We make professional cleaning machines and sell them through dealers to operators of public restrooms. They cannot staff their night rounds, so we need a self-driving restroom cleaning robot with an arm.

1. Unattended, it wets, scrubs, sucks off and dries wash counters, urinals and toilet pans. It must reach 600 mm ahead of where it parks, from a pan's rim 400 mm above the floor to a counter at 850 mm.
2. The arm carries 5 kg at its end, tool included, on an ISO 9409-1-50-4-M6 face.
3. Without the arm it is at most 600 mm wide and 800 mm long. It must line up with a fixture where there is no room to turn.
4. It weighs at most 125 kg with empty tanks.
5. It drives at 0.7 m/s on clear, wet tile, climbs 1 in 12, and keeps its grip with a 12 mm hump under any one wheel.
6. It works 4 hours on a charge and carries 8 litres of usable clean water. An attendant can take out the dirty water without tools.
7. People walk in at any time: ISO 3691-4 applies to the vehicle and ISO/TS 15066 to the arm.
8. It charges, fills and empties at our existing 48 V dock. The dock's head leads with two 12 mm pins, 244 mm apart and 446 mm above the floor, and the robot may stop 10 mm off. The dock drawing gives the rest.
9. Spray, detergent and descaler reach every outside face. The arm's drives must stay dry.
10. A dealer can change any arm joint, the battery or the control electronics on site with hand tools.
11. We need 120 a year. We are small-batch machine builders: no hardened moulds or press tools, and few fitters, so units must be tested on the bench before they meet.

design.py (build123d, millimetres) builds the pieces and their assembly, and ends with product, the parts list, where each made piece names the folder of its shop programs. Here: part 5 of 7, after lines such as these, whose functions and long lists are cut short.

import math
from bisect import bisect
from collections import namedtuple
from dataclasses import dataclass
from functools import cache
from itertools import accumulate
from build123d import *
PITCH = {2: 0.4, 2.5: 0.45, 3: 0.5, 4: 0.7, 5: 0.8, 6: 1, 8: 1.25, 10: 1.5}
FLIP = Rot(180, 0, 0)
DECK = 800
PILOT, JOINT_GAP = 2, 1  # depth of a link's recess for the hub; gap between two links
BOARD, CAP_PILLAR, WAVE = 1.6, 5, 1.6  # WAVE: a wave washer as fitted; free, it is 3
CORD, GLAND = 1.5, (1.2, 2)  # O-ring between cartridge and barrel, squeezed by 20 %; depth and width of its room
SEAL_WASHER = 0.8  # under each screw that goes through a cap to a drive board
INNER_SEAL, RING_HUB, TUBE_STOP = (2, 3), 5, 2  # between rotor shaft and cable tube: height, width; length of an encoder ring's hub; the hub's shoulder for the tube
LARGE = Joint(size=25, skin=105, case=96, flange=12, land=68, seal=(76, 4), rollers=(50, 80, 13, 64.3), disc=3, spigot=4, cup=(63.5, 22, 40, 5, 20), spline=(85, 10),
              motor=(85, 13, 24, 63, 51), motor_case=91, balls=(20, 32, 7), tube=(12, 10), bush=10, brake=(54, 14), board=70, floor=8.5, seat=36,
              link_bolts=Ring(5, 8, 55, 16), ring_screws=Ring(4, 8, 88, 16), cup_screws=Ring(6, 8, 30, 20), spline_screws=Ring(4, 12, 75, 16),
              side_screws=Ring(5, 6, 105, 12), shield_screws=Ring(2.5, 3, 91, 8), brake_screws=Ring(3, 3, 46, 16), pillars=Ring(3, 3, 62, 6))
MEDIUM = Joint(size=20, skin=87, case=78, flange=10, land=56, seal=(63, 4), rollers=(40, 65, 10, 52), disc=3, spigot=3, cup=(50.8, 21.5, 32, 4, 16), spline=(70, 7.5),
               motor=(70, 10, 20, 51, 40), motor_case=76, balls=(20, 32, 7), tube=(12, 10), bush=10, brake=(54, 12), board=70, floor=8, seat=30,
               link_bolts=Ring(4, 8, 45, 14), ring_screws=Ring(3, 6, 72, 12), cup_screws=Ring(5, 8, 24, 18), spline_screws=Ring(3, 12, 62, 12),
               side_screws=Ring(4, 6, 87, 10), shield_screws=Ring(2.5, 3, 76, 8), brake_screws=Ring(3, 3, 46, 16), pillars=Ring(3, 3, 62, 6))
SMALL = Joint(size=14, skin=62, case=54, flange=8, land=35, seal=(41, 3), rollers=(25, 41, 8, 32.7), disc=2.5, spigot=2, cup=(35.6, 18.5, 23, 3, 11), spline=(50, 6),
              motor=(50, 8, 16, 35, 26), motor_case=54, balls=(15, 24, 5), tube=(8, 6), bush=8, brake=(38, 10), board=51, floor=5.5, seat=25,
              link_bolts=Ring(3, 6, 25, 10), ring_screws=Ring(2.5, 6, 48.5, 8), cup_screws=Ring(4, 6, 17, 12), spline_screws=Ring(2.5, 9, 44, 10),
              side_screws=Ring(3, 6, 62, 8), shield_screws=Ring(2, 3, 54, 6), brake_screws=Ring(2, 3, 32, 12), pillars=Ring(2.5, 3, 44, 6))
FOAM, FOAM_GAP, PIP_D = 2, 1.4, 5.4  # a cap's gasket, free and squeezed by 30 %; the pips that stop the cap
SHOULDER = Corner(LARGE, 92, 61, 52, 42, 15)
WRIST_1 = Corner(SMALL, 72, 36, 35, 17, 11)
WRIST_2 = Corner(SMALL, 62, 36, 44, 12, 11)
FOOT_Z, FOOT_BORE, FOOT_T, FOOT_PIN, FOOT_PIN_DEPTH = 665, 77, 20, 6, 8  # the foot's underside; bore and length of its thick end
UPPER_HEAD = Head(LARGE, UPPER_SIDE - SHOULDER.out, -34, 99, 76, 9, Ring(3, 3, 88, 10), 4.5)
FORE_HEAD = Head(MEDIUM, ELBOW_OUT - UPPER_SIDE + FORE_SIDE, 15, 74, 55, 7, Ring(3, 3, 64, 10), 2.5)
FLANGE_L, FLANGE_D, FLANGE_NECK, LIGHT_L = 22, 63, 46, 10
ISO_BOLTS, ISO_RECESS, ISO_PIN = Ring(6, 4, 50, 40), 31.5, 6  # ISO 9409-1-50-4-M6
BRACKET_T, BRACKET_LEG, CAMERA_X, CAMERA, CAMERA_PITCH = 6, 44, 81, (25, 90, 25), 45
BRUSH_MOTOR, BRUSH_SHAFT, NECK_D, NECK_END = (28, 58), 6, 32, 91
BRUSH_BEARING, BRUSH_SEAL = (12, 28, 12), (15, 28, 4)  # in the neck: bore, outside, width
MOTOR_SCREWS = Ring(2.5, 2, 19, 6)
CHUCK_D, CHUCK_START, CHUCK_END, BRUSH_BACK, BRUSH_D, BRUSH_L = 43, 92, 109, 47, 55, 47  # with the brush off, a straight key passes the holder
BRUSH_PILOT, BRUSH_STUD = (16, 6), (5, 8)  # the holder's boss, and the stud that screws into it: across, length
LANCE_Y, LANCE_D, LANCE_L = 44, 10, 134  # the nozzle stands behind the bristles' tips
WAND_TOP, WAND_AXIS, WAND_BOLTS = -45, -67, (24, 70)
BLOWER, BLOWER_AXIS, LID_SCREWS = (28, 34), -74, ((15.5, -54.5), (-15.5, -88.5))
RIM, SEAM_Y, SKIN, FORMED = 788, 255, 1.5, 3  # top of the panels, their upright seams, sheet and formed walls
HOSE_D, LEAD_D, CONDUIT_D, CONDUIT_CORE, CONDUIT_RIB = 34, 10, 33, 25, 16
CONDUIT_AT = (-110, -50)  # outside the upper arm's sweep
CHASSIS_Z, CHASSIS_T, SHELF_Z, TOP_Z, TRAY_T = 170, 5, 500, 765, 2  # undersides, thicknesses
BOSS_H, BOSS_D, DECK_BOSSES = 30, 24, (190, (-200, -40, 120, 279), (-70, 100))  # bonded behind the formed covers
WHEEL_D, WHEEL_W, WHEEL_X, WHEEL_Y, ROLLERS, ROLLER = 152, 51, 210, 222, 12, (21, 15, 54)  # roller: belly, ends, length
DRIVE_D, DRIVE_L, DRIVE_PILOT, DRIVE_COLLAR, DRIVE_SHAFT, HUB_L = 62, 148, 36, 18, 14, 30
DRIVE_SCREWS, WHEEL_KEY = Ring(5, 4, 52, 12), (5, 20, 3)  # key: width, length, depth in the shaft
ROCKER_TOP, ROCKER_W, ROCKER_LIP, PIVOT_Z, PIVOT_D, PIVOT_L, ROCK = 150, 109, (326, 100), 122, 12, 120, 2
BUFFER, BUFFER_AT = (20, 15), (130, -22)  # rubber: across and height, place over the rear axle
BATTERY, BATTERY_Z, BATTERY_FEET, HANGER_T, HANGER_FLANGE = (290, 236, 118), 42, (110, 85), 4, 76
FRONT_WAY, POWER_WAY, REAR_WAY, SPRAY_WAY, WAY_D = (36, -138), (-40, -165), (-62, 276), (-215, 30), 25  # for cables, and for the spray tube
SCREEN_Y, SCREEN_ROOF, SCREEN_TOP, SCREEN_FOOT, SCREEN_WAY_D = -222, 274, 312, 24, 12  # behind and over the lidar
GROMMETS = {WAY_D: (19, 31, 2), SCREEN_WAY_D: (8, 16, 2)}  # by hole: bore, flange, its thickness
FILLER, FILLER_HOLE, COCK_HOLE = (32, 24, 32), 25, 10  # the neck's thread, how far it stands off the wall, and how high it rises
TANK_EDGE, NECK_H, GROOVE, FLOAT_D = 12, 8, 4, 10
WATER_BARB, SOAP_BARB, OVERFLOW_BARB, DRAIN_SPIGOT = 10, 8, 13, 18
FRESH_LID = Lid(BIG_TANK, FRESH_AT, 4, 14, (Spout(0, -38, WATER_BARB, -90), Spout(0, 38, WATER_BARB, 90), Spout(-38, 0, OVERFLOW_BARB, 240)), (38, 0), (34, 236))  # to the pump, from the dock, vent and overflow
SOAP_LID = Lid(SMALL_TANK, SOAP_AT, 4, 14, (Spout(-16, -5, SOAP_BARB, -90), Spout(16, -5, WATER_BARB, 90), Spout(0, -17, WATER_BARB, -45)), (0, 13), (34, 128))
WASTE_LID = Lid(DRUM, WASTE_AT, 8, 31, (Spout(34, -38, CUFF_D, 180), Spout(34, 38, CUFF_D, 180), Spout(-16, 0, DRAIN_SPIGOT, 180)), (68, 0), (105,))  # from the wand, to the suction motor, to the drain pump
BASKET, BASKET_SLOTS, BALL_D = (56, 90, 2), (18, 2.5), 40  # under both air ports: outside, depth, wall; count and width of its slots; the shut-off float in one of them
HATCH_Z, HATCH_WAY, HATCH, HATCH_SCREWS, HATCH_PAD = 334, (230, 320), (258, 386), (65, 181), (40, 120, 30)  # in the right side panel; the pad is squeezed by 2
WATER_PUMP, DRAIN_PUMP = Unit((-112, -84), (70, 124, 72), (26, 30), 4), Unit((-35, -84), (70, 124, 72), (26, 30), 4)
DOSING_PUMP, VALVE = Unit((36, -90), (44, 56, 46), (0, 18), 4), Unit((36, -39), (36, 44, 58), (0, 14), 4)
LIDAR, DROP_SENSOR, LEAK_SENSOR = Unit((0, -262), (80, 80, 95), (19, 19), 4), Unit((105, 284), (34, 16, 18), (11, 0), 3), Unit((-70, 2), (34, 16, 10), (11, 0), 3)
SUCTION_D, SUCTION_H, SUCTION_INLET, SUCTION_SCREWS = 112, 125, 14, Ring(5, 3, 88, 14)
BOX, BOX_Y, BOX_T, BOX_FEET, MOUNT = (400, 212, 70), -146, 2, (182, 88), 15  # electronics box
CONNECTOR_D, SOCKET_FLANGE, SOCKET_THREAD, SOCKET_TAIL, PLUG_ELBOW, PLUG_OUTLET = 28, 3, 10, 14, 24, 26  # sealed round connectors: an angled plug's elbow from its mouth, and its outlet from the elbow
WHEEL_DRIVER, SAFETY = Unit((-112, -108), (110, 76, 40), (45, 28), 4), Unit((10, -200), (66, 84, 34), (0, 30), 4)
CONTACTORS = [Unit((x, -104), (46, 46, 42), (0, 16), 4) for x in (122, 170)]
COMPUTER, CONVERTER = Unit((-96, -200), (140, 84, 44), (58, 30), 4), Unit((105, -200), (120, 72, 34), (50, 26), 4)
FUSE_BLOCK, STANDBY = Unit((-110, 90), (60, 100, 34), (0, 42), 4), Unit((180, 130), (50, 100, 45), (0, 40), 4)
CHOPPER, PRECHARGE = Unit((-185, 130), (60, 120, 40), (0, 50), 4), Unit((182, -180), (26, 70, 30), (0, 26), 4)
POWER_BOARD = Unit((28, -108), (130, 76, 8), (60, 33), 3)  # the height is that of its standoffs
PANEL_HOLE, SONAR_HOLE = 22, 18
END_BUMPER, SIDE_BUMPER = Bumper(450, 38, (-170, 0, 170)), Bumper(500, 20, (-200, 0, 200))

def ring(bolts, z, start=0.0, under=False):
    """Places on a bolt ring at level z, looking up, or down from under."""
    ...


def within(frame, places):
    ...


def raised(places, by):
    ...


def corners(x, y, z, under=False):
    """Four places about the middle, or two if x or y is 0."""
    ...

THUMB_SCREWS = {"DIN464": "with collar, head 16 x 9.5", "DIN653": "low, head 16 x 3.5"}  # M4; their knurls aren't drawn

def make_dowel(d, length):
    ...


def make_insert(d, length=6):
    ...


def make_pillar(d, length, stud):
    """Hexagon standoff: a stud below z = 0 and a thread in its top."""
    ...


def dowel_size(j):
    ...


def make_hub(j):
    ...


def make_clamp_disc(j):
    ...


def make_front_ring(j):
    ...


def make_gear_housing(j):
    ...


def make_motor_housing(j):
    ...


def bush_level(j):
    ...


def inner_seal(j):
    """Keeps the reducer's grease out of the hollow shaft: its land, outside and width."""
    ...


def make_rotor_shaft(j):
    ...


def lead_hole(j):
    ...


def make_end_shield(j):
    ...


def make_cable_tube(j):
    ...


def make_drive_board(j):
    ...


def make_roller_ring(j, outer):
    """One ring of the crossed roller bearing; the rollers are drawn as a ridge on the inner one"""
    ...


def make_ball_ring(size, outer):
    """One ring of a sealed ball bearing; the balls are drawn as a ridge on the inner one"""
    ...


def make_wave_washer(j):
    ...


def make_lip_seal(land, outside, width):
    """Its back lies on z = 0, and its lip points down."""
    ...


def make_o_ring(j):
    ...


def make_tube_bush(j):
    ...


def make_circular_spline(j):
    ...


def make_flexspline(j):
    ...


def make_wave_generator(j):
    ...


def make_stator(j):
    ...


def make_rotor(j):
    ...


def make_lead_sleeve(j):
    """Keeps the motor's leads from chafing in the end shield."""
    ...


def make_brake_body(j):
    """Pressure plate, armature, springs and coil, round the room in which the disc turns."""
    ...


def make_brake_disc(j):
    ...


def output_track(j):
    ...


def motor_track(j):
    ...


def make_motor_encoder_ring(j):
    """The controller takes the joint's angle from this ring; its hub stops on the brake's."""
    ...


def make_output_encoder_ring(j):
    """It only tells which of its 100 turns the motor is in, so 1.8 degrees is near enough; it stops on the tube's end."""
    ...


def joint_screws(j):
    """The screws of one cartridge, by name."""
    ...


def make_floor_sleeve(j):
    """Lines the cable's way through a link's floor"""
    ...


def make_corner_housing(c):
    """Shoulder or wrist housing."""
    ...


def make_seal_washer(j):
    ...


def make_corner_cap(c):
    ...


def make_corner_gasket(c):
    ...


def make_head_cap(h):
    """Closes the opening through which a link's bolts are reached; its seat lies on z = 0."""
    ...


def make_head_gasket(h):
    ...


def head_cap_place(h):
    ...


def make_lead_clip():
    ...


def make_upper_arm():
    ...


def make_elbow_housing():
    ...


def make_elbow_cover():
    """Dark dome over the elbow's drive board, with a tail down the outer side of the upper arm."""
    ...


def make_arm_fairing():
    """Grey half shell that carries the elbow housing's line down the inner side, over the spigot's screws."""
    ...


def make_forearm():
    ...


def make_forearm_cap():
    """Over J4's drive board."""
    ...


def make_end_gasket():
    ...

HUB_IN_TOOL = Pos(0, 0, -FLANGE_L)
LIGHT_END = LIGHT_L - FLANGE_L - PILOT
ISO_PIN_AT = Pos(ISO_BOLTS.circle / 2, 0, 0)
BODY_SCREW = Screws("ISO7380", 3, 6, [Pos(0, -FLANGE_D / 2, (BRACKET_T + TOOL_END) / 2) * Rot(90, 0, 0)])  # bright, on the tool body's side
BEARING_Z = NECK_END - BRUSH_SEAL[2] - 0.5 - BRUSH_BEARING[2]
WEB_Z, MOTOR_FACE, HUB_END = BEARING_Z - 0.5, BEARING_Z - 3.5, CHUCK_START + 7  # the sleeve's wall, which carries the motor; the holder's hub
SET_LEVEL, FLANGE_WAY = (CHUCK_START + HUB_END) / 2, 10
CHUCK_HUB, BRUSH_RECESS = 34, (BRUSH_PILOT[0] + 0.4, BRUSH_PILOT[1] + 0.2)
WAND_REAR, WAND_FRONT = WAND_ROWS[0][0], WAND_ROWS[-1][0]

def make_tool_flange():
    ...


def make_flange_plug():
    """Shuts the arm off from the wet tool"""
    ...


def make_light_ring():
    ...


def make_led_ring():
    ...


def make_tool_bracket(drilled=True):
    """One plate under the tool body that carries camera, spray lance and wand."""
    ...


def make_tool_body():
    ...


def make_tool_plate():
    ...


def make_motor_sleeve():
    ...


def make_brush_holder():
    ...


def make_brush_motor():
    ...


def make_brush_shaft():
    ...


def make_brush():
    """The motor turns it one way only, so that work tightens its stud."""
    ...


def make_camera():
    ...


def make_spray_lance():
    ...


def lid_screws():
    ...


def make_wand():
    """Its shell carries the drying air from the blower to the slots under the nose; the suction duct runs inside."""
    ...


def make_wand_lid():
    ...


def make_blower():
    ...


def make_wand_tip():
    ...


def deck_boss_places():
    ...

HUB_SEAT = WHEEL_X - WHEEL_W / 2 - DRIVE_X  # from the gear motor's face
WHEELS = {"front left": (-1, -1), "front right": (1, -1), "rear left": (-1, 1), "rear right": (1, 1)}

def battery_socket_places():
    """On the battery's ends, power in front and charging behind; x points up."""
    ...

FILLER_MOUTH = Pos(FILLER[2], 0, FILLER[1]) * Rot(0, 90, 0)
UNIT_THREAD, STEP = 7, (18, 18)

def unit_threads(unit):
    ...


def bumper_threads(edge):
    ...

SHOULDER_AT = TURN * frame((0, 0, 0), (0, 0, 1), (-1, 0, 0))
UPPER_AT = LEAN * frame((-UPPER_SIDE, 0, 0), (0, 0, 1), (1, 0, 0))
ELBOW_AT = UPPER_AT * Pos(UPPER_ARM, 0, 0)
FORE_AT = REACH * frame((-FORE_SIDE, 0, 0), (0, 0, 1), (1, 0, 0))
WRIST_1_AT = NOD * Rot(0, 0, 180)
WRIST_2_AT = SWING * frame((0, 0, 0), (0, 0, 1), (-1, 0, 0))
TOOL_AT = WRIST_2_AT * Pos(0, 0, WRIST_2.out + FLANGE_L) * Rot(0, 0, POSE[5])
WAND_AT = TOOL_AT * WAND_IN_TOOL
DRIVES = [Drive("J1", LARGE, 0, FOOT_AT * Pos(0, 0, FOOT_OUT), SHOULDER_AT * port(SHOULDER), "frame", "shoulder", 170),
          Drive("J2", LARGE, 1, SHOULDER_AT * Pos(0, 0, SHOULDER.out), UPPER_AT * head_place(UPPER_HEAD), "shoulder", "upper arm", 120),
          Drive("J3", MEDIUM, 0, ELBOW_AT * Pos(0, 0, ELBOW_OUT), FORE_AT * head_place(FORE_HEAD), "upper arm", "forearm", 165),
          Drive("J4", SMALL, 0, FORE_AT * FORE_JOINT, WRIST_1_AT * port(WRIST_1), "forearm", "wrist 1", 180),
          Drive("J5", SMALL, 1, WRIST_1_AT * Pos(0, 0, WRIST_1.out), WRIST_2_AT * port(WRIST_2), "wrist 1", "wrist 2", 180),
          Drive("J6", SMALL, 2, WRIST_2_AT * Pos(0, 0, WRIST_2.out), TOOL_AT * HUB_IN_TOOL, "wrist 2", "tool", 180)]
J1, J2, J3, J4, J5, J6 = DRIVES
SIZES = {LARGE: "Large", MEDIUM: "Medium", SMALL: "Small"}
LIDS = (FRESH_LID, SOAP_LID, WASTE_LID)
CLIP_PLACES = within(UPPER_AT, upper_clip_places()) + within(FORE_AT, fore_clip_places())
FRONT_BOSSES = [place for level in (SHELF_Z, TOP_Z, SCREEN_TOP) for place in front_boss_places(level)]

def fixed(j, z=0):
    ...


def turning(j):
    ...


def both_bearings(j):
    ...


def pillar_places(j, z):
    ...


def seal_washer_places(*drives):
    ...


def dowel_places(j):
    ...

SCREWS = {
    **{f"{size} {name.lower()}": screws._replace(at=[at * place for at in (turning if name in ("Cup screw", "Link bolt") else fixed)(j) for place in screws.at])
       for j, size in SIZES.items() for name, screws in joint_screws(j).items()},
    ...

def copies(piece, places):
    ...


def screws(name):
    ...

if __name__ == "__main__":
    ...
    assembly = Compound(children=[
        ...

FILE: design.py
        SHOULDER_AT * make_corner_housing(SHOULDER),  # Shoulder housing-1
        SHOULDER_AT * make_corner_gasket(SHOULDER),  # Shoulder gasket-1
        SHOULDER_AT * make_corner_cap(SHOULDER),  # Shoulder cap-1
        UPPER_AT * make_upper_arm(),  # Upper arm-1
        UPPER_AT * head_cap_place(UPPER_HEAD) * make_head_cap(UPPER_HEAD),  # Upper arm cap-1
        UPPER_AT * head_cap_place(UPPER_HEAD) * make_head_gasket(UPPER_HEAD),  # Upper arm gasket-1
        UPPER_AT * make_arm_fairing(),  # Arm fairing-1
        ELBOW_AT * make_elbow_housing(),  # Elbow housing-1
        UPPER_AT * make_elbow_cover(),  # Elbow cover-1
        FORE_AT * make_forearm(),  # Forearm-1
        FORE_AT * head_cap_place(FORE_HEAD) * make_head_cap(FORE_HEAD),  # Forearm cap-1
        FORE_AT * head_cap_place(FORE_HEAD) * make_head_gasket(FORE_HEAD),  # Forearm gasket-1
        J4.at * make_forearm_cap(),  # Forearm end cap-1
        J4.at * Pos(0, 0, SMALL.pillar_end - FOAM) * make_end_gasket(),  # Forearm end gasket-1
        WRIST_1_AT * make_corner_housing(WRIST_1),  # First wrist housing-1
        WRIST_1_AT * make_corner_gasket(WRIST_1),  # First wrist gasket-1
        WRIST_1_AT * make_corner_cap(WRIST_1),  # First wrist cap-1
        WRIST_2_AT * make_corner_housing(WRIST_2),  # Second wrist housing-1
        WRIST_2_AT * make_corner_gasket(WRIST_2),  # Second wrist gasket-1
        WRIST_2_AT * make_corner_cap(WRIST_2),  # Second wrist cap-1
        *copies(make_lead_clip(), CLIP_PLACES),  # Lead clip
        *copies(make_floor_sleeve(LARGE), [drive.output for drive in (J1, J2, J3)]),  # Floor sleeve
        *copies(make_floor_sleeve(SMALL), [drive.output for drive in (J4, J5)]),  # Wrist floor sleeve
        *copies(make_seal_washer(LARGE), seal_washer_places(J2, J3)),  # Sealing washer
        *copies(make_seal_washer(SMALL), seal_washer_places(J4, J5, J6)),  # Wrist sealing washer

        TOOL_AT * make_tool_flange(),  # Tool flange-1
        TOOL_AT * HUB_IN_TOOL * Pos(0, 0, SMALL.floor) * make_flange_plug(),  # Flange plug-1
        TOOL_AT * Pos(0, 0, LIGHT_END - LIGHT_L + 1) * make_led_ring(),  # LED ring-1
        TOOL_AT * make_light_ring(),  # Light ring-1
        TOOL_AT * ISO_PIN_AT * Pos(0, 0, -6.2) * make_dowel(ISO_PIN, 18),  # Tool pin-1
        TOOL_AT * make_tool_bracket(),  # Tool bracket-1
        TOOL_AT * make_tool_body(),  # Tool body-1
        TOOL_AT * make_tool_plate(),  # Tool plate-1
        TOOL_AT * make_motor_sleeve(),  # Motor sleeve-1
        TOOL_AT * make_brush_motor(),  # Brush motor-1
        TOOL_AT * make_brush_shaft(),  # Brush shaft-1
        TOOL_AT * Pos(0, 0, BEARING_Z) * make_ball_ring(BRUSH_BEARING, True),  # Brush outer ring-1
        TOOL_AT * Pos(0, 0, BEARING_Z) * make_ball_ring(BRUSH_BEARING, False),  # Brush inner ring-1
        TOOL_AT * Pos(0, 0, NECK_END - BRUSH_SEAL[2]) * FLIP * make_lip_seal(*BRUSH_SEAL),  # Brush seal-1
        TOOL_AT * make_brush_holder(),  # Brush holder-1
        TOOL_AT * Pos(0, 0, CHUCK_END) * make_brush(),  # Brush-1
        TOOL_AT * Pos(CAMERA_X, 0, BRACKET_T) * make_camera(),  # Camera-1
        TOOL_AT * Pos(0, LANCE_Y, BRACKET_T) * make_spray_lance(),  # Spray lance-1
        WAND_AT * make_wand(),  # Wand-1
        WAND_AT * make_wand_lid(),  # Wand lid-1
        WAND_AT * Pos(WAND_REAR + 3, 0, BLOWER_AXIS) * Rot(0, 90, 0) * make_blower(),  # Blower-1
        *copies(make_insert(4), [WAND_AT * Pos(x, 0, WAND_TOP) for x in WAND_BOLTS]),  # Wand insert
        *copies(make_insert(3), within(WAND_AT, raised(lid_screws().at, -3))),  # Lid insert
        TOOL_AT * Pos(WAND_AXIS, 0, WAND_FRONT) * make_wand_tip(),  # Wand tip-1

        *copies(make_gear_housing(LARGE), fixed(LARGE)),  # Large gear housing
        *copies(make_roller_ring(LARGE, True), fixed(LARGE)),  # Large roller outer ring
        *copies(make_roller_ring(LARGE, False), turning(LARGE)),  # Large roller inner ring
        *copies(make_front_ring(LARGE), fixed(LARGE)),  # Large front ring
        *copies(make_lip_seal(LARGE.land, *LARGE.seal), fixed(LARGE, -PILOT - JOINT_GAP)),  # Large lip seal
        *copies(make_o_ring(LARGE), fixed(LARGE, LARGE.gland_level)),  # Large O-ring
        *copies(make_hub(LARGE), turning(LARGE)),  # Large hub
        *copies(make_dowel(*dowel_size(LARGE)), dowel_places(LARGE)),  # Large dowel
        *copies(make_clamp_disc(LARGE), turning(LARGE)),  # Large clamp disc
        *copies(make_flexspline(LARGE), turning(LARGE)),  # Large flexspline
        *copies(make_circular_spline(LARGE), fixed(LARGE)),  # Large circular spline

        *copies(make_wave_generator(LARGE), fixed(LARGE)),  # Large wave generator
        *copies(make_cable_tube(LARGE), turning(LARGE)),  # Large cable tube
        *copies(make_motor_housing(LARGE), fixed(LARGE)),  # Large motor housing
        *copies(make_stator(LARGE), fixed(LARGE)),  # Large stator
        *copies(make_rotor(LARGE), fixed(LARGE)),  # Large rotor
        *copies(make_rotor_shaft(LARGE), fixed(LARGE)),  # Large rotor shaft
        *copies(make_lip_seal(*inner_seal(LARGE)), [at * FLIP for at in fixed(LARGE, LARGE.spline_front - INNER_SEAL[1])]),  # Large inner seal
        *copies(make_tube_bush(LARGE), fixed(LARGE, bush_level(LARGE))),  # Large tube bush
        *copies(make_ball_ring(LARGE.balls, True), both_bearings(LARGE)),  # Large ball outer ring
        *copies(make_ball_ring(LARGE.balls, False), both_bearings(LARGE)),  # Large ball inner ring
        *copies(make_end_shield(LARGE), fixed(LARGE)),  # Large end shield
        *copies(make_wave_washer(LARGE), fixed(LARGE, LARGE.shield_end)),  # Large wave washer
        *copies(make_lead_sleeve(LARGE), [at * Pos(-LARGE.lead_radius, 0, 0) for at in fixed(LARGE, LARGE.shield_end)]),  # Large lead sleeve
        *copies(make_brake_body(LARGE), fixed(LARGE)),  # Large brake
        *copies(make_brake_disc(LARGE), fixed(LARGE)),  # Large brake disc
        *copies(make_motor_encoder_ring(LARGE), fixed(LARGE)),  # Large motor encoder ring
        *copies(make_output_encoder_ring(LARGE), turning(LARGE)),  # Large output encoder ring
        *copies(make_pillar(LARGE.pillars.d, LARGE.shield_end - LARGE.board_front, 6), pillar_places(LARGE, LARGE.shield_end)),  # Large board pillar
        *copies(make_pillar(LARGE.pillars.d, CAP_PILLAR, 6), pillar_places(LARGE, LARGE.board_back)),  # Large cap pillar

        *copies(make_gear_housing(MEDIUM), fixed(MEDIUM)),  # Medium gear housing
        *copies(make_roller_ring(MEDIUM, True), fixed(MEDIUM)),  # Medium roller outer ring
        *copies(make_roller_ring(MEDIUM, False), turning(MEDIUM)),  # Medium roller inner ring
        *copies(make_front_ring(MEDIUM), fixed(MEDIUM)),  # Medium front ring
        *copies(make_lip_seal(MEDIUM.land, *MEDIUM.seal), fixed(MEDIUM, -PILOT - JOINT_GAP)),  # Medium lip seal
        *copies(make_o_ring(MEDIUM), fixed(MEDIUM, MEDIUM.gland_level)),  # Medium O-ring
        *copies(make_hub(MEDIUM), turning(MEDIUM)),  # Medium hub
        *copies(make_dowel(*dowel_size(MEDIUM)), dowel_places(MEDIUM)),  # Medium dowel
        *copies(make_clamp_disc(MEDIUM), turning(MEDIUM)),  # Medium clamp disc
        *copies(make_flexspline(MEDIUM), turning(MEDIUM)),  # Medium flexspline
        *copies(make_circular_spline(MEDIUM), fixed(MEDIUM)),  # Medium circular spline
        *copies(make_wave_generator(MEDIUM), fixed(MEDIUM)),  # Medium wave generator
        *copies(make_cable_tube(MEDIUM), turning(MEDIUM)),  # Medium cable tube
        *copies(make_motor_housing(MEDIUM), fixed(MEDIUM)),  # Medium motor housing
        *copies(make_stator(MEDIUM), fixed(MEDIUM)),  # Medium stator
        *copies(make_rotor(MEDIUM), fixed(MEDIUM)),  # Medium rotor
        *copies(make_rotor_shaft(MEDIUM), fixed(MEDIUM)),  # Medium rotor shaft
        *copies(make_lip_seal(*inner_seal(MEDIUM)), [at * FLIP for at in fixed(MEDIUM, MEDIUM.spline_front - INNER_SEAL[1])]),  # Medium inner seal
        *copies(make_tube_bush(MEDIUM), fixed(MEDIUM, bush_level(MEDIUM))),  # Medium tube bush
        *copies(make_ball_ring(MEDIUM.balls, True), both_bearings(MEDIUM)),  # Medium ball outer ring
        *copies(make_ball_ring(MEDIUM.balls, False), both_bearings(MEDIUM)),  # Medium ball inner ring
        *copies(make_end_shield(MEDIUM), fixed(MEDIUM)),  # Medium end shield
        *copies(make_wave_washer(MEDIUM), fixed(MEDIUM, MEDIUM.shield_end)),  # Medium wave washer
        *copies(make_lead_sleeve(MEDIUM), [at * Pos(-MEDIUM.lead_radius, 0, 0) for at in fixed(MEDIUM, MEDIUM.shield_end)]),  # Medium lead sleeve
        *copies(make_brake_body(MEDIUM), fixed(MEDIUM)),  # Medium brake
        *copies(make_brake_disc(MEDIUM), fixed(MEDIUM)),  # Medium brake disc
        *copies(make_motor_encoder_ring(MEDIUM), fixed(MEDIUM)),  # Medium motor encoder ring
        *copies(make_output_encoder_ring(MEDIUM), turning(MEDIUM)),  # Medium output encoder ring
        *copies(make_pillar(MEDIUM.pillars.d, MEDIUM.shield_end - MEDIUM.board_front, 6), pillar_places(MEDIUM, MEDIUM.shield_end)),  # Medium board pillar
        *copies(make_pillar(MEDIUM.pillars.d, CAP_PILLAR, 6), pillar_places(MEDIUM, MEDIUM.board_back)),  # Medium cap pillar

        *copies(make_gear_housing(SMALL), fixed(SMALL)),  # Small gear housing
        *copies(make_roller_ring(SMALL, True), fixed(SMALL)),  # Small roller outer ring
        *copies(make_roller_ring(SMALL, False), turning(SMALL)),  # Small roller inner ring
        *copies(make_front_ring(SMALL), fixed(SMALL)),  # Small front ring
        *copies(make_lip_seal(SMALL.land, *SMALL.seal), fixed(SMALL, -PILOT - JOINT_GAP)),  # Small lip seal
        *copies(make_o_ring(SMALL), fixed(SMALL, SMALL.gland_level)),  # Small O-ring
        *copies(make_hub(SMALL), turning(SMALL)),  # Small hub
        *copies(make_dowel(*dowel_size(SMALL)), dowel_places(SMALL)),  # Small dowel
        *copies(make_clamp_disc(SMALL), turning(SMALL)),  # Small clamp disc
        *copies(make_flexspline(SMALL), turning(SMALL)),  # Small flexspline
        *copies(make_circular_spline(SMALL), fixed(SMALL)),  # Small circular spline
        *copies(make_wave_generator(SMALL), fixed(SMALL)),  # Small wave generator
        *copies(make_cable_tube(SMALL), turning(SMALL)),  # Small cable tube
        *copies(make_motor_housing(SMALL), fixed(SMALL)),  # Small motor housing
        *copies(make_stator(SMALL), fixed(SMALL)),  # Small stator
        *copies(make_rotor(SMALL), fixed(SMALL)),  # Small rotor
        *copies(make_rotor_shaft(SMALL), fixed(SMALL)),  # Small rotor shaft
        *copies(make_lip_seal(*inner_seal(SMALL)), [at * FLIP for at in fixed(SMALL, SMALL.spline_front - INNER_SEAL[1])]),  # Small inner seal
        *copies(make_tube_bush(SMALL), fixed(SMALL, bush_level(SMALL))),  # Small tube bush
        *copies(make_ball_ring(SMALL.balls, True), both_bearings(SMALL)),  # Small ball outer ring
        *copies(make_ball_ring(SMALL.balls, False), both_bearings(SMALL)),  # Small ball inner ring
        *copies(make_end_shield(SMALL), fixed(SMALL)),  # Small end shield
        *copies(make_wave_washer(SMALL), fixed(SMALL, SMALL.shield_end)),  # Small wave washer
        *copies(make_lead_sleeve(SMALL), [at * Pos(-SMALL.lead_radius, 0, 0) for at in fixed(SMALL, SMALL.shield_end)]),  # Small lead sleeve
        *copies(make_brake_body(SMALL), fixed(SMALL)),  # Small brake
        *copies(make_brake_disc(SMALL), fixed(SMALL)),  # Small brake disc
        *copies(make_motor_encoder_ring(SMALL), fixed(SMALL)),  # Small motor encoder ring
        *copies(make_output_encoder_ring(SMALL), turning(SMALL)),  # Small output encoder ring
        *copies(make_pillar(SMALL.pillars.d, SMALL.shield_end - SMALL.board_front, 6), pillar_places(SMALL, SMALL.shield_end)),  # Small board pillar
        *copies(make_pillar(SMALL.pillars.d, CAP_PILLAR, 6), pillar_places(SMALL, SMALL.board_back)),  # Small cap pillar
        *copies(make_drive_board(LARGE), [at * FLIP for j in (LARGE, MEDIUM) for at in fixed(j, j.board_front)]),  # Drive board
        *copies(make_drive_board(SMALL), [at * FLIP for at in fixed(SMALL, SMALL.board_front)]),  # Wrist drive board

        *screws("Large ring screw"),  # Large ring screw
        *screws("Large cup screw"),  # Large cup screw
        *screws("Large spline screw"),  # Large spline screw
        *screws("Large motor screw"),  # Large motor screw
        *screws("Large shield screw"),  # Large shield screw
        *screws("Large brake screw"),  # Large brake screw
        *screws("Large side screw"),  # Large side screw
        *screws("Large link bolt"),  # Large link bolt
        *screws("Large cap screw"),  # Large cap screw
        *screws("Medium ring screw"),  # Medium ring screw
        *screws("Medium cup screw"),  # Medium cup screw
        *screws("Medium spline screw"),  # Medium spline screw
        *screws("Medium motor screw"),  # Medium motor screw
        *screws("Medium shield screw"),  # Medium shield screw
        *screws("Medium brake screw"),  # Medium brake screw
        *screws("Medium side screw"),  # Medium side screw
        *screws("Medium link bolt"),  # Medium link bolt
        *screws("Medium cap screw"),  # Medium cap screw
        *screws("Small ring screw"),  # Small ring screw
        *screws("Small cup screw"),  # Small cup screw
        *screws("Small spline screw"),  # Small spline screw
        *screws("Small motor screw"),  # Small motor screw
        *screws("Small shield screw"),  # Small shield screw
        *screws("Small brake screw"),  # Small brake screw
        *screws("Small side screw"),  # Small side screw
        *screws("Small link bolt"),  # Small link bolt
        *screws("Small cap screw"),  # Small cap screw
        *screws("Foot bolt"),  # Foot bolt
        *screws("Upper arm cap screw"),  # Upper arm cap screw
        *screws("Forearm cap screw"),  # Forearm cap screw
        *screws("Spigot screw"),  # Spigot screw
        *screws("Fairing screw"),  # Fairing screw
        *screws("Clip screw"),  # Clip screw
        *screws("Tool bolt"),  # Tool bolt
        *screws("Plate screw"),  # Plate screw
        *screws("Bracket screw"),  # Bracket screw
        *screws("Brush motor screw"),  # Brush motor screw
        *screws("Set screw"),  # Set screw
        *screws("Tool body screw"),  # Tool body screw
        *screws("Camera screw"),  # Camera screw
        *screws("Wand screw"),  # Wand screw
        *screws("Wand lid screw"),  # Wand lid screw
        *screws("Arm plate bolt"),  # Arm plate bolt
        *screws("Wheel motor screw"),  # Wheel motor screw
        *screws("Wheel screw"),  # Wheel screw
        *screws("Battery screw"),  # Battery screw
        *screws("Hanger screw"),  # Hanger screw
        *screws("Pump screw"),  # Pump screw
        *screws("Lidar screw"),  # Lidar screw
        *screws("Drop sensor screw"),  # Drop sensor screw
        *screws("Guard sensor screw"),  # Guard sensor screw
        *screws("Leak sensor screw"),  # Leak sensor screw
        *screws("Body camera screw"),  # Body camera screw
        *screws("Screen screw"),  # Screen screw
        *screws("Strap screw"),  # Strap screw
        *screws("Tank lid screw"),  # Tank lid screw
        *screws("Drum lid screw"),  # Drum lid screw
        *screws("Guide screw"),  # Guide screw
        *screws("Hatch screw"),  # Hatch screw
        *screws("Dock guide screw"),  # Dock guide screw
        *screws("Suction motor screw"),  # Suction motor screw
        *screws("Fuse block screw"),  # Fuse block screw
        *screws("Standby screw"),  # Standby screw
        *screws("Chopper screw"),  # Chopper screw
        *screws("Unit screw"),  # Unit screw
        *screws("Board screw"),  # Board screw
        *screws("Box screw"),  # Box screw
        *screws("Mount screw"),  # Mount screw
        *screws("Box lid screw"),  # Box lid screw
        *screws("Post screw"),  # Post screw
        *screws("Deck screw"),  # Deck screw
        *screws("Front panel screw"),  # Front panel screw
        *screws("Fan screw"),  # Fan screw
        *screws("Bumper screw"),  # Bumper screw
        *screws("Skirt screw"),  # Skirt screw
        *screws("Rear panel screw"),  # Rear panel screw
        *screws("Side panel screw"),  # Side panel screw
    ])

    # ---------------------------------------------------------------- pieces
    GREY, DARK, BODY = "#8d8f92 paint", "#1f2123 paint", "#616165 paint"
    STEEL, SHEET, ALLOY, CAST = "mild steel S235", "aluminium 5052-H32", "aluminium 7075-T6", "aluminium A356"

    def made(material, finish, *names):
        return {name: {"folder": name.lower().replace(" ", "_"), "material": material, "finish": finish} for name in names}

    def sold(name, material, finish, grams, threads=()):
        return {"bought": name, "material": material, "finish": finish, "grams": grams, **({"threads": list(threads)} if threads else {})}

    def spot(place, *offset):
        return [round(v, 3) for v in (place * Pos(*offset or (0, 0, 0))).position]

    def way(place, *direction):
        return [round(v, 6) for v in (place * Pos(*direction or (0, 0, 1))).position - place.position]

    def threads(d, depth, places=(Pos(),), pitch=None, male=False):
        return [{"male": male, "d": d, "pitch": pitch or PITCH[d], "from": spot(place), "to": spot(place, 0, 0, -depth)} for place in places]

    def unit_sold(unit, name, material, finish, grams):
        return sold(name, material, finish, grams, threads(unit.d, UNIT_THREAD, unit_threads(unit).at))

    def panel_nut(d, pitch, flats, height):
        return sold(f"thin panel nut M{d}x{pitch}, hexagon {flats}", "brass", "nickel", round(0.0085 * height * (0.866 * flats ** 2 - 0.785 * d ** 2), 1), threads(d, height, [FLIP], pitch))

    def float_switch(lid, contacts):
        return sold(f"float switch M10x1 with gasket and plug, {lid.levels[-1] + 18} long, {contacts}, 24 V 0.5 A", "PP", "white plastic", 10 + lid.levels[-1] // 12 + 5 * len(lid.levels), threads(FLOAT_D, 16, pitch=1, male=True))

    def bumper(edge, grams):
        return sold(f"pressure-sensitive bumper edge on its rail, {edge.length} x {edge.depth}, with 8k2 end resistor, 24 V", "EPDM on aluminium", "black rubber", grams, threads(4, 8, bumper_threads(edge).at))

    def buffer(d, height, grams):
        return sold(f"rubber buffer {d} x {height}, M6 stud", "rubber", "black rubber", grams, threads(6, 4.5, male=True))

    def screw(s):
        if s.norm in THUMB_SCREWS:
            return sold(f"knurled thumb screw M{s.d} x {s.length}, {THUMB_SCREWS[s.norm]}", "stainless steel", "stainless steel", 5.6 + s.length / 5, threads(s.d, s.length, male=True))
        return {"bought": f"{s.norm} {'' if s.norm == 'TAPPING' else 'M'}{s.d}x{s.length}"}

    def grommet(hole, panel, grams):
        return {**sold(f"push-in rubber grommet for a {hole} mm hole, {hole} x {GROMMETS[hole][0]}, {panel} mm panel", "rubber", "black rubber", grams), "flexible": True}

    def edge_trim(panel, length, grams):
        return {**sold(f"rubber edge channel for {panel} mm sheet, {length} long", "rubber EPDM", "black rubber", grams), "flexible": True}

    def plug(contacts):
        return sold(f"angled round plug M22x1, IP67, keyed, {contacts}", "plastic and copper", "black plastic", 35, threads(PANEL_HOLE, SOCKET_THREAD + 1, [FLIP], 1))

    def seal_washer(j):
        return sold(f"self-retaining sealing washer M{j.pillars.d}, {2 * j.pillars.d:g} x {SEAL_WASHER}, with a bonded EPDM lip", "stainless steel", "stainless steel", 0.1)

    # Catalogue figures of each size: gear set's rated and peak torque, speed, motor's torque and current, brake's torque, and grams.
    Rating = namedtuple("Rating", "rated peak speed torque amps brake gears motor rollers brakes rings")
    RATINGS = {LARGE: Rating(87, 204, 180, 1.4, 9.2, 2, (210, 84, 126), (332, 120), (157, 113), (160, 15), (18, 2)),
               MEDIUM: Rating(52, 107, 180, 0.75, 7.2, 1.5, (130, 56, 84), (192, 72), (93, 67), (135, 15), (18, 2)),
               SMALL: Rating(10, 36, 180, 0.25, 3.4, 0.3, (45, 18, 27), (83, 33), (29, 21), (52, 7), (7, 1))}

    def joint_pieces(j, size):
        r, (d, length), long = RATINGS[j], dowel_size(j), j.shield_end - j.board_front
        gear = f"strain wave reducer, high-torque hollow-shaft cup set {j.size}, 100 to 1, {r.rated} N m"
        motor = f"frameless torque motor {j.motor[0]} x {j.motor[1]}, bore {j.motor[4]}, 48 V, {r.torque} N m, {r.amps} A"
        rollers, balls = "crossed roller bearing {} x {} x {}".format(*j.rollers), f"BEARING {6804 if j.balls[0] == 20 else 6802}"
        brake = f"thin spring-applied brake {r.brake} N m, 24 V, {j.brake[0]} x {j.brake[1]}"
        washer = "for bearing 6201, 31.6 x 26.4 x 0.4, 50 N" if j.balls[1] == 32 else "for bearing 6802, 23.6 x 19.7 x 0.3, 35 N"
        pillar = lambda length: sold(f"male-female hexagon standoff M{j.pillars.d} x {length:g} + 6", "brass", "brass", round(0.1 + length * j.pillars.d ** 2 / 50, 1),
                                     threads(j.pillars.d, 6, male=True) + threads(j.pillars.d, min(length - 0.6, 6), [Pos(0, 0, length)]))
        return {**made(ALLOY, "aluminium", *[f"{size} {name}" for name in ("hub", "front ring", "gear housing", "motor housing", "end shield")]),
                **made("alloy steel 42CrMo4", "blackened steel", f"{size} rotor shaft", f"{size} clamp disc"), **made("stainless steel 304", "stainless steel", f"{size} cable tube"),
                **{f"{size} {name}": piece for name, piece in {
                    "circular spline": sold(gear, "steel", "steel", r.gears[0]), "flexspline": sold(gear, "steel", "steel", r.gears[1]), "wave generator": sold(gear, "steel", "steel", r.gears[2]),
                    "stator": sold(motor, "steel and copper", "copper", r.motor[0]), "rotor": sold(motor, "steel and magnets", "nickel", r.motor[1]),
                    "roller outer ring": sold(rollers, "bearing steel", "steel", r.rollers[0]), "roller inner ring": sold(rollers, "bearing steel", "steel", r.rollers[1]),
                    "ball outer ring": {"bought": balls}, "ball inner ring": {"bought": balls},
                    "wave washer": {**sold(f"wave spring washer {washer}", "spring steel", "steel", round(j.balls[1] ** 3 / 44000, 1)), "flexible": True},
                    "lip seal": sold(f"rotary shaft seal {j.land} x {j.seal[0]} x {j.seal[1]}, NBR", "rubber NBR", "black rubber", j.land // 12),
                    "inner seal": sold("rotary shaft seal {} x {} x {}, springless, NBR".format(*inner_seal(j)), "rubber NBR", "black rubber", 0.5),
                    "O-ring": {"bought": f"ORING {j.case - 2 * CORD:g}x{CORD}"},
                    "tube bush": sold(f"wrapped composite bush {j.tube[0]} x {j.tube[0] + 2} x {j.bush}", "steel, bronze and PTFE", "steel", round(j.tube[0] * j.bush / 40, 1)),
                    "lead sleeve": sold(f"silicone sleeve {lead_hole(j) - 1.2:.1f} x 0.7", "silicone", "white rubber", 0.1),
                    "brake": sold(brake, "steel", "blackened steel", r.brakes[0]), "brake disc": sold(brake, "steel", "steel", r.brakes[1]),
                    "motor encoder ring": sold(f"magnetic encoder ring {motor_track(j)}, axial, absolute", "steel", "#3a3028 plastic", r.rings[0]),
                    "output encoder ring": sold(f"magnetic encoder ring {output_track(j)}, axial, absolute", "steel", "#3a3028 plastic", r.rings[1]),
                    "board pillar": pillar(long), "cap pillar": pillar(CAP_PILLAR), "dowel": {"bought": f"ISO2338 {d}x{length}"}}.items()}}

    WHEEL_MOTOR, BRUSH_DRIVE = "brushless planetary gear motor 48 V 100 W, 25 to 1, with encoder and brake, 900 N on its shaft", "planetary gear motor 28 mm, 24 V 6 W, 220 rpm"
    SPINDLE_BEARING = "sealed double-row ball bearing 3001, {} x {} x {}".format(*BRUSH_BEARING)
    BOX_INSERTS = "with the insert that its leads need, from 2 poles of 50 A to 37 of 5 A"
    MECANUM = {hand: f"heavy-duty mecanum wheel {WHEEL_D} mm, {hand}, 90 kg" for hand in ("left-hand", "right-hand")}
    CAP_GASKETS = {"Shoulder gasket": "Shoulder housing", "Upper arm gasket": "Upper arm", "Forearm gasket": "Forearm", "Forearm end gasket": "Forearm",
                   "First wrist gasket": "First wrist housing", "Second wrist gasket": "Second wrist housing"}  # self-adhesive, and what each sticks to
    PIECES = {
        **made(STEEL, "#2b2d30 paint", "Chassis", "Post", "Shelf", "Top plate", "Side rail", "Cross rail", "Rail sleeve", "Fork", "Lidar bracket", "Battery hanger"),
        **made("structural steel S355", "#2b2d30 paint", "Front axle", "Rocker", "Side guard"),
        **made(STEEL, "zinc steel", "Long strap", "Short strap"),
        **made(SHEET, BODY, "Rear panel", "Skirt", "Side panel", "Right side panel", "Hatch", "Filler hatch"), **made(SHEET, DARK, "Lidar screen", "Tool bracket"), **made(SHEET, "aluminium", "Electronics box", "Box lid"),
        **made("aluminium 6061-T6", "aluminium", "Arm plate", "Collar"), **made(ALLOY, "aluminium", "Tool flange"),
        **made("aluminium 6061-T6", "#1f2123 anodised aluminium", "Tool body", "Motor sleeve", "Brush holder"),
        **made("ABS", BODY, "Front panel", "Deck"), **made("acrylic", "#1f2123 plastic", "Centre panel"), **made("acrylic", "#e07a48 plastic", "Trim strip"),
        **made("acrylic", "#58b8ff plastic", "Light ring"), **made("acetal (POM)", "white plastic", "Tool plate"),
        **made("HDPE", "#e8e6dc plastic", "Water tank", "Detergent tank", "Waste drum"),
        **made("PA12", "#3c6ea5 plastic", "Fresh water lid", "Waste water lid", "Detergent lid", "Basket", "Manifold", "Drum guide"),
        **made("rubber EPDM", "black rubber", "Wand tip", "Exhaust sleeve", "Port sleeve", "Drain sleeve"),
        **made("foam", "black rubber", "Water tank gasket", "Detergent tank gasket", "Waste drum gasket", "Manifold gasket", *CAP_GASKETS),  # closed-cell EPDM
        **made(CAST, GREY, "Arm foot", "Elbow housing", "Forearm", "First wrist housing", "Second wrist housing"), **made(CAST, DARK, "Shoulder housing", "Upper arm"),
        **made("PA12", DARK, "Shoulder cap", "Upper arm cap", "Elbow cover", "Forearm cap", "First wrist cap", "Second wrist cap", "Wand lid", "Hose post"), **made("PA12", "black plastic", "Cable plate", "Dock guide"),
        **made("PA12", GREY, "Arm fairing", "Forearm end cap", "Post cap"), **made("PA12", BODY, "Wand"),
        **made("FR4", "green", "Drive board", "Wrist drive board", "Power board"),
        **{name: piece for j, size in SIZES.items() for name, piece in joint_pieces(j, size).items()},
        **{name: screw(s) for name, s in SCREWS.items()}, "Tool body screw": {**screw(BODY_SCREW), "finish": "stainless steel"},
        "Pivot bush": sold("flanged plain bush 12 x 14 x 7, flange 20, plastic", "plastic", "#d9c36a plastic", 0.6),
        "Pivot bolt": sold("shoulder screw 12 x 120, M10, ISO 7379, 12.9", "steel", "blackened steel", 132, threads(10, 16.3, [Pos(0, 0, 0.3 - PIVOT_L)], male=True)),
        "Pivot nut": {"bought": "ISO7040 M10"},
        "Buffer": buffer(*BUFFER, 12),
        "Wheel motor": sold(WHEEL_MOTOR, "steel and aluminium", "#26282a paint", 2000, threads(DRIVE_SCREWS.d, 10, ring(DRIVE_SCREWS, 0, 45))),
        "Wheel shaft": sold(WHEEL_MOTOR, "steel", "steel", 90, threads(6, 14, [Pos(0, 0, HUB_SEAT + HUB_L - 0.5)])),
        "Wheel key": sold("parallel key DIN6885 A 5 x 5 x 20, steel C45", "steel C45", "steel", 3.7),
        "Left-hand wheel": sold(MECANUM["left-hand"], "aluminium", "aluminium", 620), "Left-hand roller": sold(MECANUM["left-hand"], "polyurethane on steel", "black rubber", 55),
        "Right-hand wheel": sold(MECANUM["right-hand"], "aluminium", "aluminium", 620), "Right-hand roller": sold(MECANUM["right-hand"], "polyurethane on steel", "black rubber", 55),
        "Wheel washer": sold("large washer ISO7093 M6, 18 x 1.6", "steel", "zinc steel", 2.8),
        "Hanger washer": sold("washer ISO7089 M5, 10 x 1", "steel", "zinc steel", 0.4),
        "Battery": sold("lithium iron phosphate battery 48 V 30 Ah, IP67, with protection, thermistor, 60 A fuse, a sealed power socket and a one-way 15 A charging socket", "cells in a steel case", "#27508c paint", 14000,
                        threads(6, 9, corners(*BATTERY_FEET, 0, under=True)) + threads(PANEL_HOLE, SOCKET_THREAD, raised(battery_socket_places(), SOCKET_FLANGE + SOCKET_THREAD), 1, True)),
        "Battery plug": plug("2 poles, 50 A"), "Box plug": plug(BOX_INSERTS), "Socket nut": panel_nut(PANEL_HOLE, 1, 27, 5),
        "Box socket": sold(f"round panel socket M22x1, IP67, keyed, {BOX_INSERTS}", "plastic and copper", "black plastic", 20,
                           threads(PANEL_HOLE, SOCKET_TAIL, pitch=1, male=True) + threads(PANEL_HOLE, SOCKET_THREAD, [Pos(0, 0, SOCKET_FLANGE + SOCKET_THREAD)], 1, True)),
        "Filler neck": sold(f"weld-on filler elbow for plastic tanks, neck {FILLER[0]} x 3", "HDPE", "white plastic", 22, threads(FILLER[0], 12, [FILLER_MOUTH], 3, True)),
        "Filler cap": sold(f"screw cap {FILLER[0]} x 3, with EPDM liner", "HDPE", "#3c6ea5 plastic", 6, threads(FILLER[0], 10, pitch=3)),
        "Drain cock": sold(f"weld-on drain cock for plastic tanks, {WATER_BARB} mm barb", "HDPE", "white plastic", 9),
        "Water level switch": float_switch(FRESH_LID, "two reed contacts that open at full and at empty"), "Detergent level switch": float_switch(SOAP_LID, "two reed contacts that open at full and at empty"),
        "Float switch": float_switch(WASTE_LID, "reed contact that opens at full"),
        "Shut-off ball": {**sold(f"hollow float ball {BALL_D} mm", "PP", "white plastic", 14), "rattles": True},
        "Leak sensor": unit_sold(LEAK_SENSOR, "leak sensor with two floor probes, contact that opens when wet", "plastic", "black plastic", 8),
        "Small panel nut": panel_nut(FLOAT_D, 1, 14, 3), "Sensor nut": panel_nut(SONAR_HOLE, 1, 24, 4), "Large panel nut": panel_nut(PANEL_HOLE, 1, 27, 5), "Conduit nut": panel_nut(CONDUIT_CORE, 1.5, 32, 6),
        "Diaphragm pump": unit_sold(WATER_PUMP, "diaphragm pump 24 V 60 W, 4 l/min, 6 bar, with strainer and pressure switch", "steel and PP", "black plastic", 620),
        "Dosing pump": unit_sold(DOSING_PUMP, "solenoid dosing pump 24 V 5 W, 8 bar, with check valves", "steel and PP", "#3c6ea5 plastic", 130),
        "Spray valve": unit_sold(VALVE, "solenoid water valve 2/2, closed at rest, 24 V 5 W, with dosing inlet", "brass", "brass", 210),
        "Suction motor": sold("brushless wet and dry suction motor 48 V 350 W, 12 kPa, with driver and 24 V enable input", "steel and aluminium", "zinc steel", 1250, threads(SUCTION_SCREWS.d, 10, ring(SUCTION_SCREWS, 0, 60, under=True))),
        "Lidar": unit_sold(LIDAR, "safety laser scanner, PL d, 60 ms, with two safe outputs and range data, 24 V 6 W", "aluminium and plastic", "black plastic", 800),
        "Drop sensor": unit_sold(DROP_SENSOR, "time-of-flight floor sensor 12 V 0.4 W, on a serial bus", "plastic", "black plastic", 12),
        "Computer": unit_sold(COMPUTER, "fanless robot computer 12 V 40 W, with wireless, CAN and inertial unit", "aluminium", "#303236 paint", 900),
        "Converter": unit_sold(CONVERTER, "fused DC converter 48 V to 24 V 10 A and 12 V 8 A", "aluminium", "aluminium", 520),
        "Wheel driver": unit_sold(WHEEL_DRIVER, "four-channel brushless driver 48 V, 10 A each, with safe torque off, safe brake outputs, encoder outputs, 24 V release input and CAN", "aluminium", "#303236 paint", 450),
        "Contactor": unit_sold(CONTACTORS[0], "sealed DC contactor 48 V 50 A, with mirror contact, coil 24 V 3 W", "plastic and copper", "black plastic", 130),
        "Safety controller": unit_sold(SAFETY, "two-channel programmable safety controller, PL d, for stop, reset, scanner and four 8k2 edges, with speed monitor, safe CAN, feedback loop and 10 A relay outputs, 24 V 4 W", "plastic", "#e0c020 plastic", 260),
        "Braking chopper": unit_sold(CHOPPER, "braking chopper for a 48 V bus, on at 57 V, with 5 ohm resistor, 500 J a stop", "aluminium", "aluminium", 380),
        "Precharge relay": unit_sold(PRECHARGE, "precharge relay 48 V 10 A, with 10 ohm resistor and mirror contact, coil 24 V 1 W", "plastic and aluminium", "black plastic", 70),
        "Standby battery": unit_sold(STANDBY, "standby lithium iron phosphate battery 24 V 1.5 Ah, with charger, protection, thermistor and 5 A fuse", "cells in a plastic case", "#27508c plastic", 420),
        "Fuse block": unit_sold(FUSE_BLOCK, "fuse block 58 V with negative bar: 12 A, 15 A and 10 A", "plastic and copper", "black plastic", 140),
        "Clinch nut": {"bought": "CLINCH M4"}, "Board standoff": {"bought": f"STANDOFF M3x{POWER_BOARD.size[2]}"},
        "Rubber mount": sold("rubber buffer mount 15 x 15 M4, two tapped holes", "rubber on steel", "black rubber", 7, threads(4, 5, [FLIP, Pos(0, 0, MOUNT)])),
        "Foot pin": {"bought": f"ISO2338 {FOOT_PIN}x16"}, "Tool pin": {"bought": f"ISO2338 {ISO_PIN}x18"},
        "Bonded boss": sold(f"bonding boss M5 x {BOSS_H}, disc {BOSS_D}", "stainless steel", "stainless steel", 16, threads(5, 11)),
        "Conduit": sold("corrugated conduit 33 mm, with sealed elbow gland M25", "PA6", "black plastic", 110, threads(CONDUIT_CORE, 12, [Pos(*CONDUIT_AT, DECK)], 1.5, True)),
        "Conduit seal": sold(f"conduit end seal for one {LEAD_D} mm lead, IP67", "rubber EPDM", "black rubber", 3),
        "Stop button": sold("emergency stop button 22 mm, 40 mm head, twist release", "plastic", "red plastic", 35, threads(PANEL_HOLE, 18, pitch=1, male=True)),
        "Stop contacts": sold("contact block 2 NC 24 V 3 A, with fixing ring M22", "plastic", "#e0c020 plastic", 40, threads(PANEL_HOLE, 19, pitch=1)),
        "Main switch": sold("rotary handle 22 mm, 0-1", "plastic", "black plastic", 30, threads(PANEL_HOLE, 18, pitch=1, male=True)),
        "Switch contacts": sold("battery switch with overload trip, 48 V 50 A, with fixing ring M22", "plastic", "grey plastic", 90, threads(PANEL_HOLE, 19, pitch=1)),
        "Reset button": sold("flush push button 22 mm", "plastic", "black plastic", 20, threads(PANEL_HOLE, 18, pitch=1, male=True)),
        "Reset contacts": sold("contact block 1 NO 24 V 3 A, with fixing ring M22", "plastic", "grey plastic", 35, threads(PANEL_HOLE, 19, pitch=1)),
        "Release switch": sold("key switch 22 mm, 3 positions, spring return", "plastic", "black plastic", 45, threads(PANEL_HOLE, 18, pitch=1, male=True)),
        "Release contacts": sold("contact block 2 NO and 1 early-break NC, 24 V 6 A, with a fuse for each and fixing ring M22", "plastic", "grey plastic", 45, threads(PANEL_HOLE, 19, pitch=1)),
        "Charging contact": sold("insulated charging contact M22, 48 V 20 A", "plated copper in POM", "nickel", 45, threads(PANEL_HOLE, 20, pitch=1, male=True)),
        "Water coupling": sold("dry-break water coupling M22, 10 mm barb", "POM", "white plastic", 20, threads(PANEL_HOLE, 16, pitch=1, male=True)),
        "Ultrasonic sensor": sold("ultrasonic sensor M18, 12 V 0.5 W, on a serial bus", "plastic", "black plastic", 25, threads(SONAR_HOLE, 28, pitch=1, male=True)),
        "Bumper": bumper(END_BUMPER, 210), "Side bumper": bumper(SIDE_BUMPER, 150),
        "Screen grommet": grommet(SCREEN_WAY_D, SKIN, 0.9), "Chassis grommet": grommet(WAY_D, CHASSIS_T, 5.1), "Tray grommet": grommet(WAY_D, TRAY_T, 4.2),
        "Shelf edge trim": edge_trim(TRAY_T, 430, 6), "Top edge trim": edge_trim(TRAY_T, 460, 7),
        "Floor sleeve": sold("silicone sleeve 16 x 1.8", "silicone", "white rubber", 1.1), "Wrist floor sleeve": sold("silicone sleeve 12 x 1.8", "silicone", "white rubber", 0.3),
        "Sealing washer": seal_washer(LARGE), "Wrist sealing washer": seal_washer(SMALL),
        "Collar seal": sold("self-adhesive closed-cell foam tape 2.3 x 7", "foam", "black rubber", 0.7),
        "Post rivet nut": sold("blind rivet nut M4, reduced head, sheet 0.5-3, steel", "steel", "zinc steel", 1.1, threads(4, 4.5, [Pos(0, 0, -5.5)])),
        "Tank rivet nut": sold("closed-end sealing rivet nut M4, flat head, sheet 3-5, stainless", "stainless steel 304", "stainless steel", 2.2, threads(4, 8.5, [Pos(0, 0, -5.5)])),
        "Hatch pad": sold("self-adhesive closed-cell foam pad {} x {} x {}".format(*HATCH_PAD), "foam", "black rubber", 18), "Hatch nut": {"bought": "CLINCH M4"},
        "Filter sock": sold(f"wet filter sock for a {BASKET[0]} mm cage", "foam", "#3c6ea5 rubber", 4),
        "Fan": sold("cabinet fan 80 mm, 12 V 2.2 W, 64 m3/h", "PBT", "black plastic", 74), "Fan nut": {"bought": "ISO10511 M4"},
        "Lead clip": sold("P-clip 10 mm, M4", "PA6", "black plastic", 1),
        "LED ring": sold("potted LED ring 46 mm, blue, 48 V 1 W", "flexible board", "#58b8ff plastic", 4),
        "Brush motor": sold(BRUSH_DRIVE, "steel", "steel", 135, threads(MOTOR_SCREWS.d, 5, ring(MOTOR_SCREWS, MOTOR_FACE))), "Brush shaft": sold(BRUSH_DRIVE, "steel", "steel", 8),
        "Brush outer ring": sold(SPINDLE_BEARING, "bearing steel", "steel", 20), "Brush inner ring": sold(SPINDLE_BEARING, "bearing steel", "steel", 12),
        "Brush seal": sold("rotary shaft seal {} x {} x {}, FKM".format(*BRUSH_SEAL), "rubber FKM", "black rubber", 3), "Flange plug": sold(f"silicone blanking plug {FLANGE_WAY} mm", "silicone", "white rubber", 0.4),
        "Brush": sold("cup brush 55 mm, nylon, M5 stud", "PA6", "#b8b6ae plastic", 45, threads(*BRUSH_STUD, [Pos(0, 0, BRUSH_RECESS[1])], male=True)),
        **dict.fromkeys(("Camera", "Body camera"), sold("stereo depth camera, USB 5 V 3 W", "aluminium and glass", DARK, 75, threads(3, 4.5, corners(0, CAMERA_PITCH / 2, 0, under=True)))),
        "Spray lance": sold("spray lance with fan nozzle and drip check, M10x1", "stainless steel 304", DARK, 70, threads(LANCE_D, BRACKET_T + 9, pitch=1, male=True)),
        "Blower": sold("high-speed brushless blower 28 mm, 24 V 60 W", "aluminium", "aluminium", 40),
        "Wand insert": {"bought": "INSERT M4x6"}, "Lid insert": {"bought": "INSERT M3x6"},
    }

    # ---------------------------------------------------------------- bodies and joins
    def one(*names):
        return [f"{name}-1" for name in names]

    def some(name, count, first=0):
        return [f"{name}-{first + k + 1}" for k in range(count)]

    def every(*names):
        return [copy for name in names for copy in some(name, len(SCREWS[name].at))]

    def own(drive, *names):
        """A drive's own copies of these pieces."""
        j = drive.joint
        counts = {"board pillar": j.pillars.count, "cap pillar": j.pillars.count, "ball outer ring": 2, "ball inner ring": 2, **{name.lower(): len(s.at) for name, s in joint_screws(j).items()}}
        return [copy for name in names for copy in some(f"{SIZES[j]} {name}", counts.get(name, 1), drive.copy * counts.get(name, 1))]

    def board(drive):
        return f"Wrist drive board-{drive.copy + 1}" if drive.joint is SMALL else f"Drive board-{DRIVES.index(drive) + 1}"

    def washers(drive):
        """Under a cap's screws; J1 lies dry in the foot."""
        count = drive.joint.pillars.count
        return some("Wrist sealing washer", count, count * drive.copy) if drive.joint is SMALL else some("Sealing washer", count * (drive is not J1), count * (drive is J3))

    def housed(drive):
        return [board(drive), *washers(drive), *own(drive, "gear housing", "roller outer ring", "front ring", "lip seal", "O-ring", "circular spline", "motor housing", "ball outer ring", "stator", "end shield", "wave washer", "lead sleeve", "brake",
                                   "board pillar", "cap pillar", "ring screw", "spline screw", "motor screw", "shield screw", "brake screw", "side screw", "cap screw")]

    def driven(drive):
        return own(drive, "hub", "roller inner ring", "clamp disc", "flexspline", "cup screw", "cable tube", "output encoder ring", "dowel", "link bolt")

    def mecanum(k):
        """The hub and the rollers of a wheel."""
        x, y = list(WHEELS.values())[k]
        hand = "Left-hand" if x == y else "Right-hand"
        return [f"{hand} wheel-{k // 2 + 1}", *some(f"{hand} roller", ROLLERS, k // 2 * ROLLERS)]

    BODIES = {
        "frame": one("Chassis"),
        "rocker": [*one("Rocker"), *some("Pivot bush", 2), *some("Wheel motor", 2, 2), *some("Wheel motor screw", 8, 8)],
        **{f"{name} wheel": [*mecanum(k), *[f"Wheel {piece}-{k + 1}" for piece in ("shaft", "key", "washer", "screw")]] for k, name in enumerate(WHEELS)},
        "shoulder": [*one("Shoulder housing", "Shoulder gasket", "Shoulder cap"), "Floor sleeve-1", *driven(J1), *housed(J2)],
        "upper arm": ["Floor sleeve-2", *one("Upper arm", "Upper arm gasket", "Upper arm cap", "Arm fairing", "Elbow housing", "Elbow cover"), *every("Upper arm cap screw", "Spigot screw", "Fairing screw"),
                      *some("Lead clip", 2), *some("Clip screw", 2), *driven(J2), *housed(J3)],
        "forearm": ["Floor sleeve-3", *one("Forearm", "Forearm gasket", "Forearm cap", "Forearm end gasket", "Forearm end cap"), *every("Forearm cap screw"), *some("Lead clip", 2, 2), *some("Clip screw", 2, 2), *driven(J3), *housed(J4)],
        "wrist 1": [*one("First wrist housing", "First wrist gasket", "First wrist cap"), "Wrist floor sleeve-1", *driven(J4), *housed(J5)],
        "wrist 2": [*one("Second wrist housing", "Second wrist gasket", "Second wrist cap"), "Wrist floor sleeve-2", *driven(J5), *housed(J6)],
        "tool": [*one("Tool flange", "Flange plug", "LED ring", "Light ring", "Tool pin", "Tool bracket", "Tool body", "Tool plate", "Motor sleeve", "Brush motor", "Brush outer ring", "Brush seal"),
                 *one("Camera", "Spray lance", "Wand", "Wand lid", "Blower", "Wand tip"), "Small panel nut-4", *some("Wand insert", 2), *some("Lid insert", 2), *every("Tool bolt", "Bracket screw", "Tool body screw", "Plate screw", "Brush motor screw", "Camera screw", "Wand screw", "Wand lid screw"), *driven(J6)],
        "brush": one("Brush shaft", "Brush inner ring", "Brush holder", "Set screw", "Brush"),
        **{f"{drive.name} rotor": own(drive, "rotor shaft", "rotor", "wave generator", "ball inner ring", "inner seal", "tube bush", "brake disc", "motor encoder ring") for drive in DRIVES},
    }

    def joined(how, pieces, to):
        return [[piece, other, how] for piece in pieces for other in to]

    POSTS, VESSELS = some("Post", 4), one("Water tank", "Detergent tank", "Waste drum")
    TANK_NUTS = [some("Tank rivet nut", lid.tank.screws, sum(other.tank.screws for other in LIDS[:k])) for k, lid in enumerate(LIDS)]
    DRUM_SLEEVES = some("Port sleeve", 2) + one("Drain sleeve")
    FLOOR_SLEEVES = some("Floor sleeve", 3) + some("Wrist floor sleeve", 2)
    FRONT_BONDED, DECK_BONDED = some("Bonded boss", len(FRONT_BOSSES)), some("Bonded boss", len(deck_boss_places()), len(FRONT_BOSSES))
    JOINS = [
        *joined("weld", one("Chassis", "Shelf", "Top plate"), POSTS), *joined("weld", one("Front axle", "Fork", "Lidar bracket"), one("Chassis")),  # MIG fillets, in a jig
        *joined("weld", ["Side rail-1"], POSTS[:2]), *joined("weld", ["Side rail-2"], POSTS[2:]), *joined("weld", ["Cross rail-1"], POSTS[::2]), *joined("weld", ["Cross rail-2"], some("Side rail", 2)),
        *joined("press", some("Pivot bush", 2), one("Rocker")), *joined("press", some("Foot pin", 2), one("Arm plate")),
        *[[sleeve, f"Cross rail-{k // 2 + 1}", "weld"] for k, sleeve in enumerate(some("Rail sleeve", 4))],
        *[[nut, POSTS[(0, 1, 3, 2)[k // 4]], "crimp"] for k, nut in enumerate(some("Post rivet nut", 16))],
        *[[nut, vessel, "crimp"] for nuts, vessel in zip(TANK_NUTS, VESSELS) for nut in nuts],
        *joined("press", some("Clinch nut", 4, 4), one("Shelf")), *joined("press", some("Clinch nut", 2, 8), one("Top plate")),
        *joined("snap", some("Basket", 2), one("Waste water lid")), ["Filter sock-1", "Basket-2", "press"], ["Exhaust sleeve-1", "Suction motor-1", "press"],
        *joined("press", DRUM_SLEEVES, one("Manifold", "Waste water lid")), ["Hatch pad-1", "Hatch-1", "glue"], ["Conduit seal-1", "Conduit-1", "press"],
        *joined("press", some("Hatch nut", 8), one("Right side panel")), *joined("press", some("Hatch nut", 4, 8), one("Side panel")),
        *[[f"{fitting}-{k + 1}", VESSELS[k], "weld"] for k in range(2) for fitting in ("Filler neck", "Drain cock")],  # with hot air and HDPE rod
        *[[sleeve, link, "press"] for sleeve, link in zip(FLOOR_SLEEVES, one("Shoulder housing", "Upper arm", "Forearm", "First wrist housing", "Second wrist housing"))],
        *[[*one(gasket, seat), "glue"] for gasket, seat in CAP_GASKETS.items()], ["Collar seal-1", "Collar-1", "glue"],
        *joined("press", some("Clinch nut", 4) + some("Board standoff", 4), one("Electronics box")),
        *joined("glue", FRONT_BONDED + one("Centre panel") + some("Trim strip", 2), one("Front panel")), *joined("glue", DECK_BONDED + one("Collar", "Hose post"), one("Deck")),
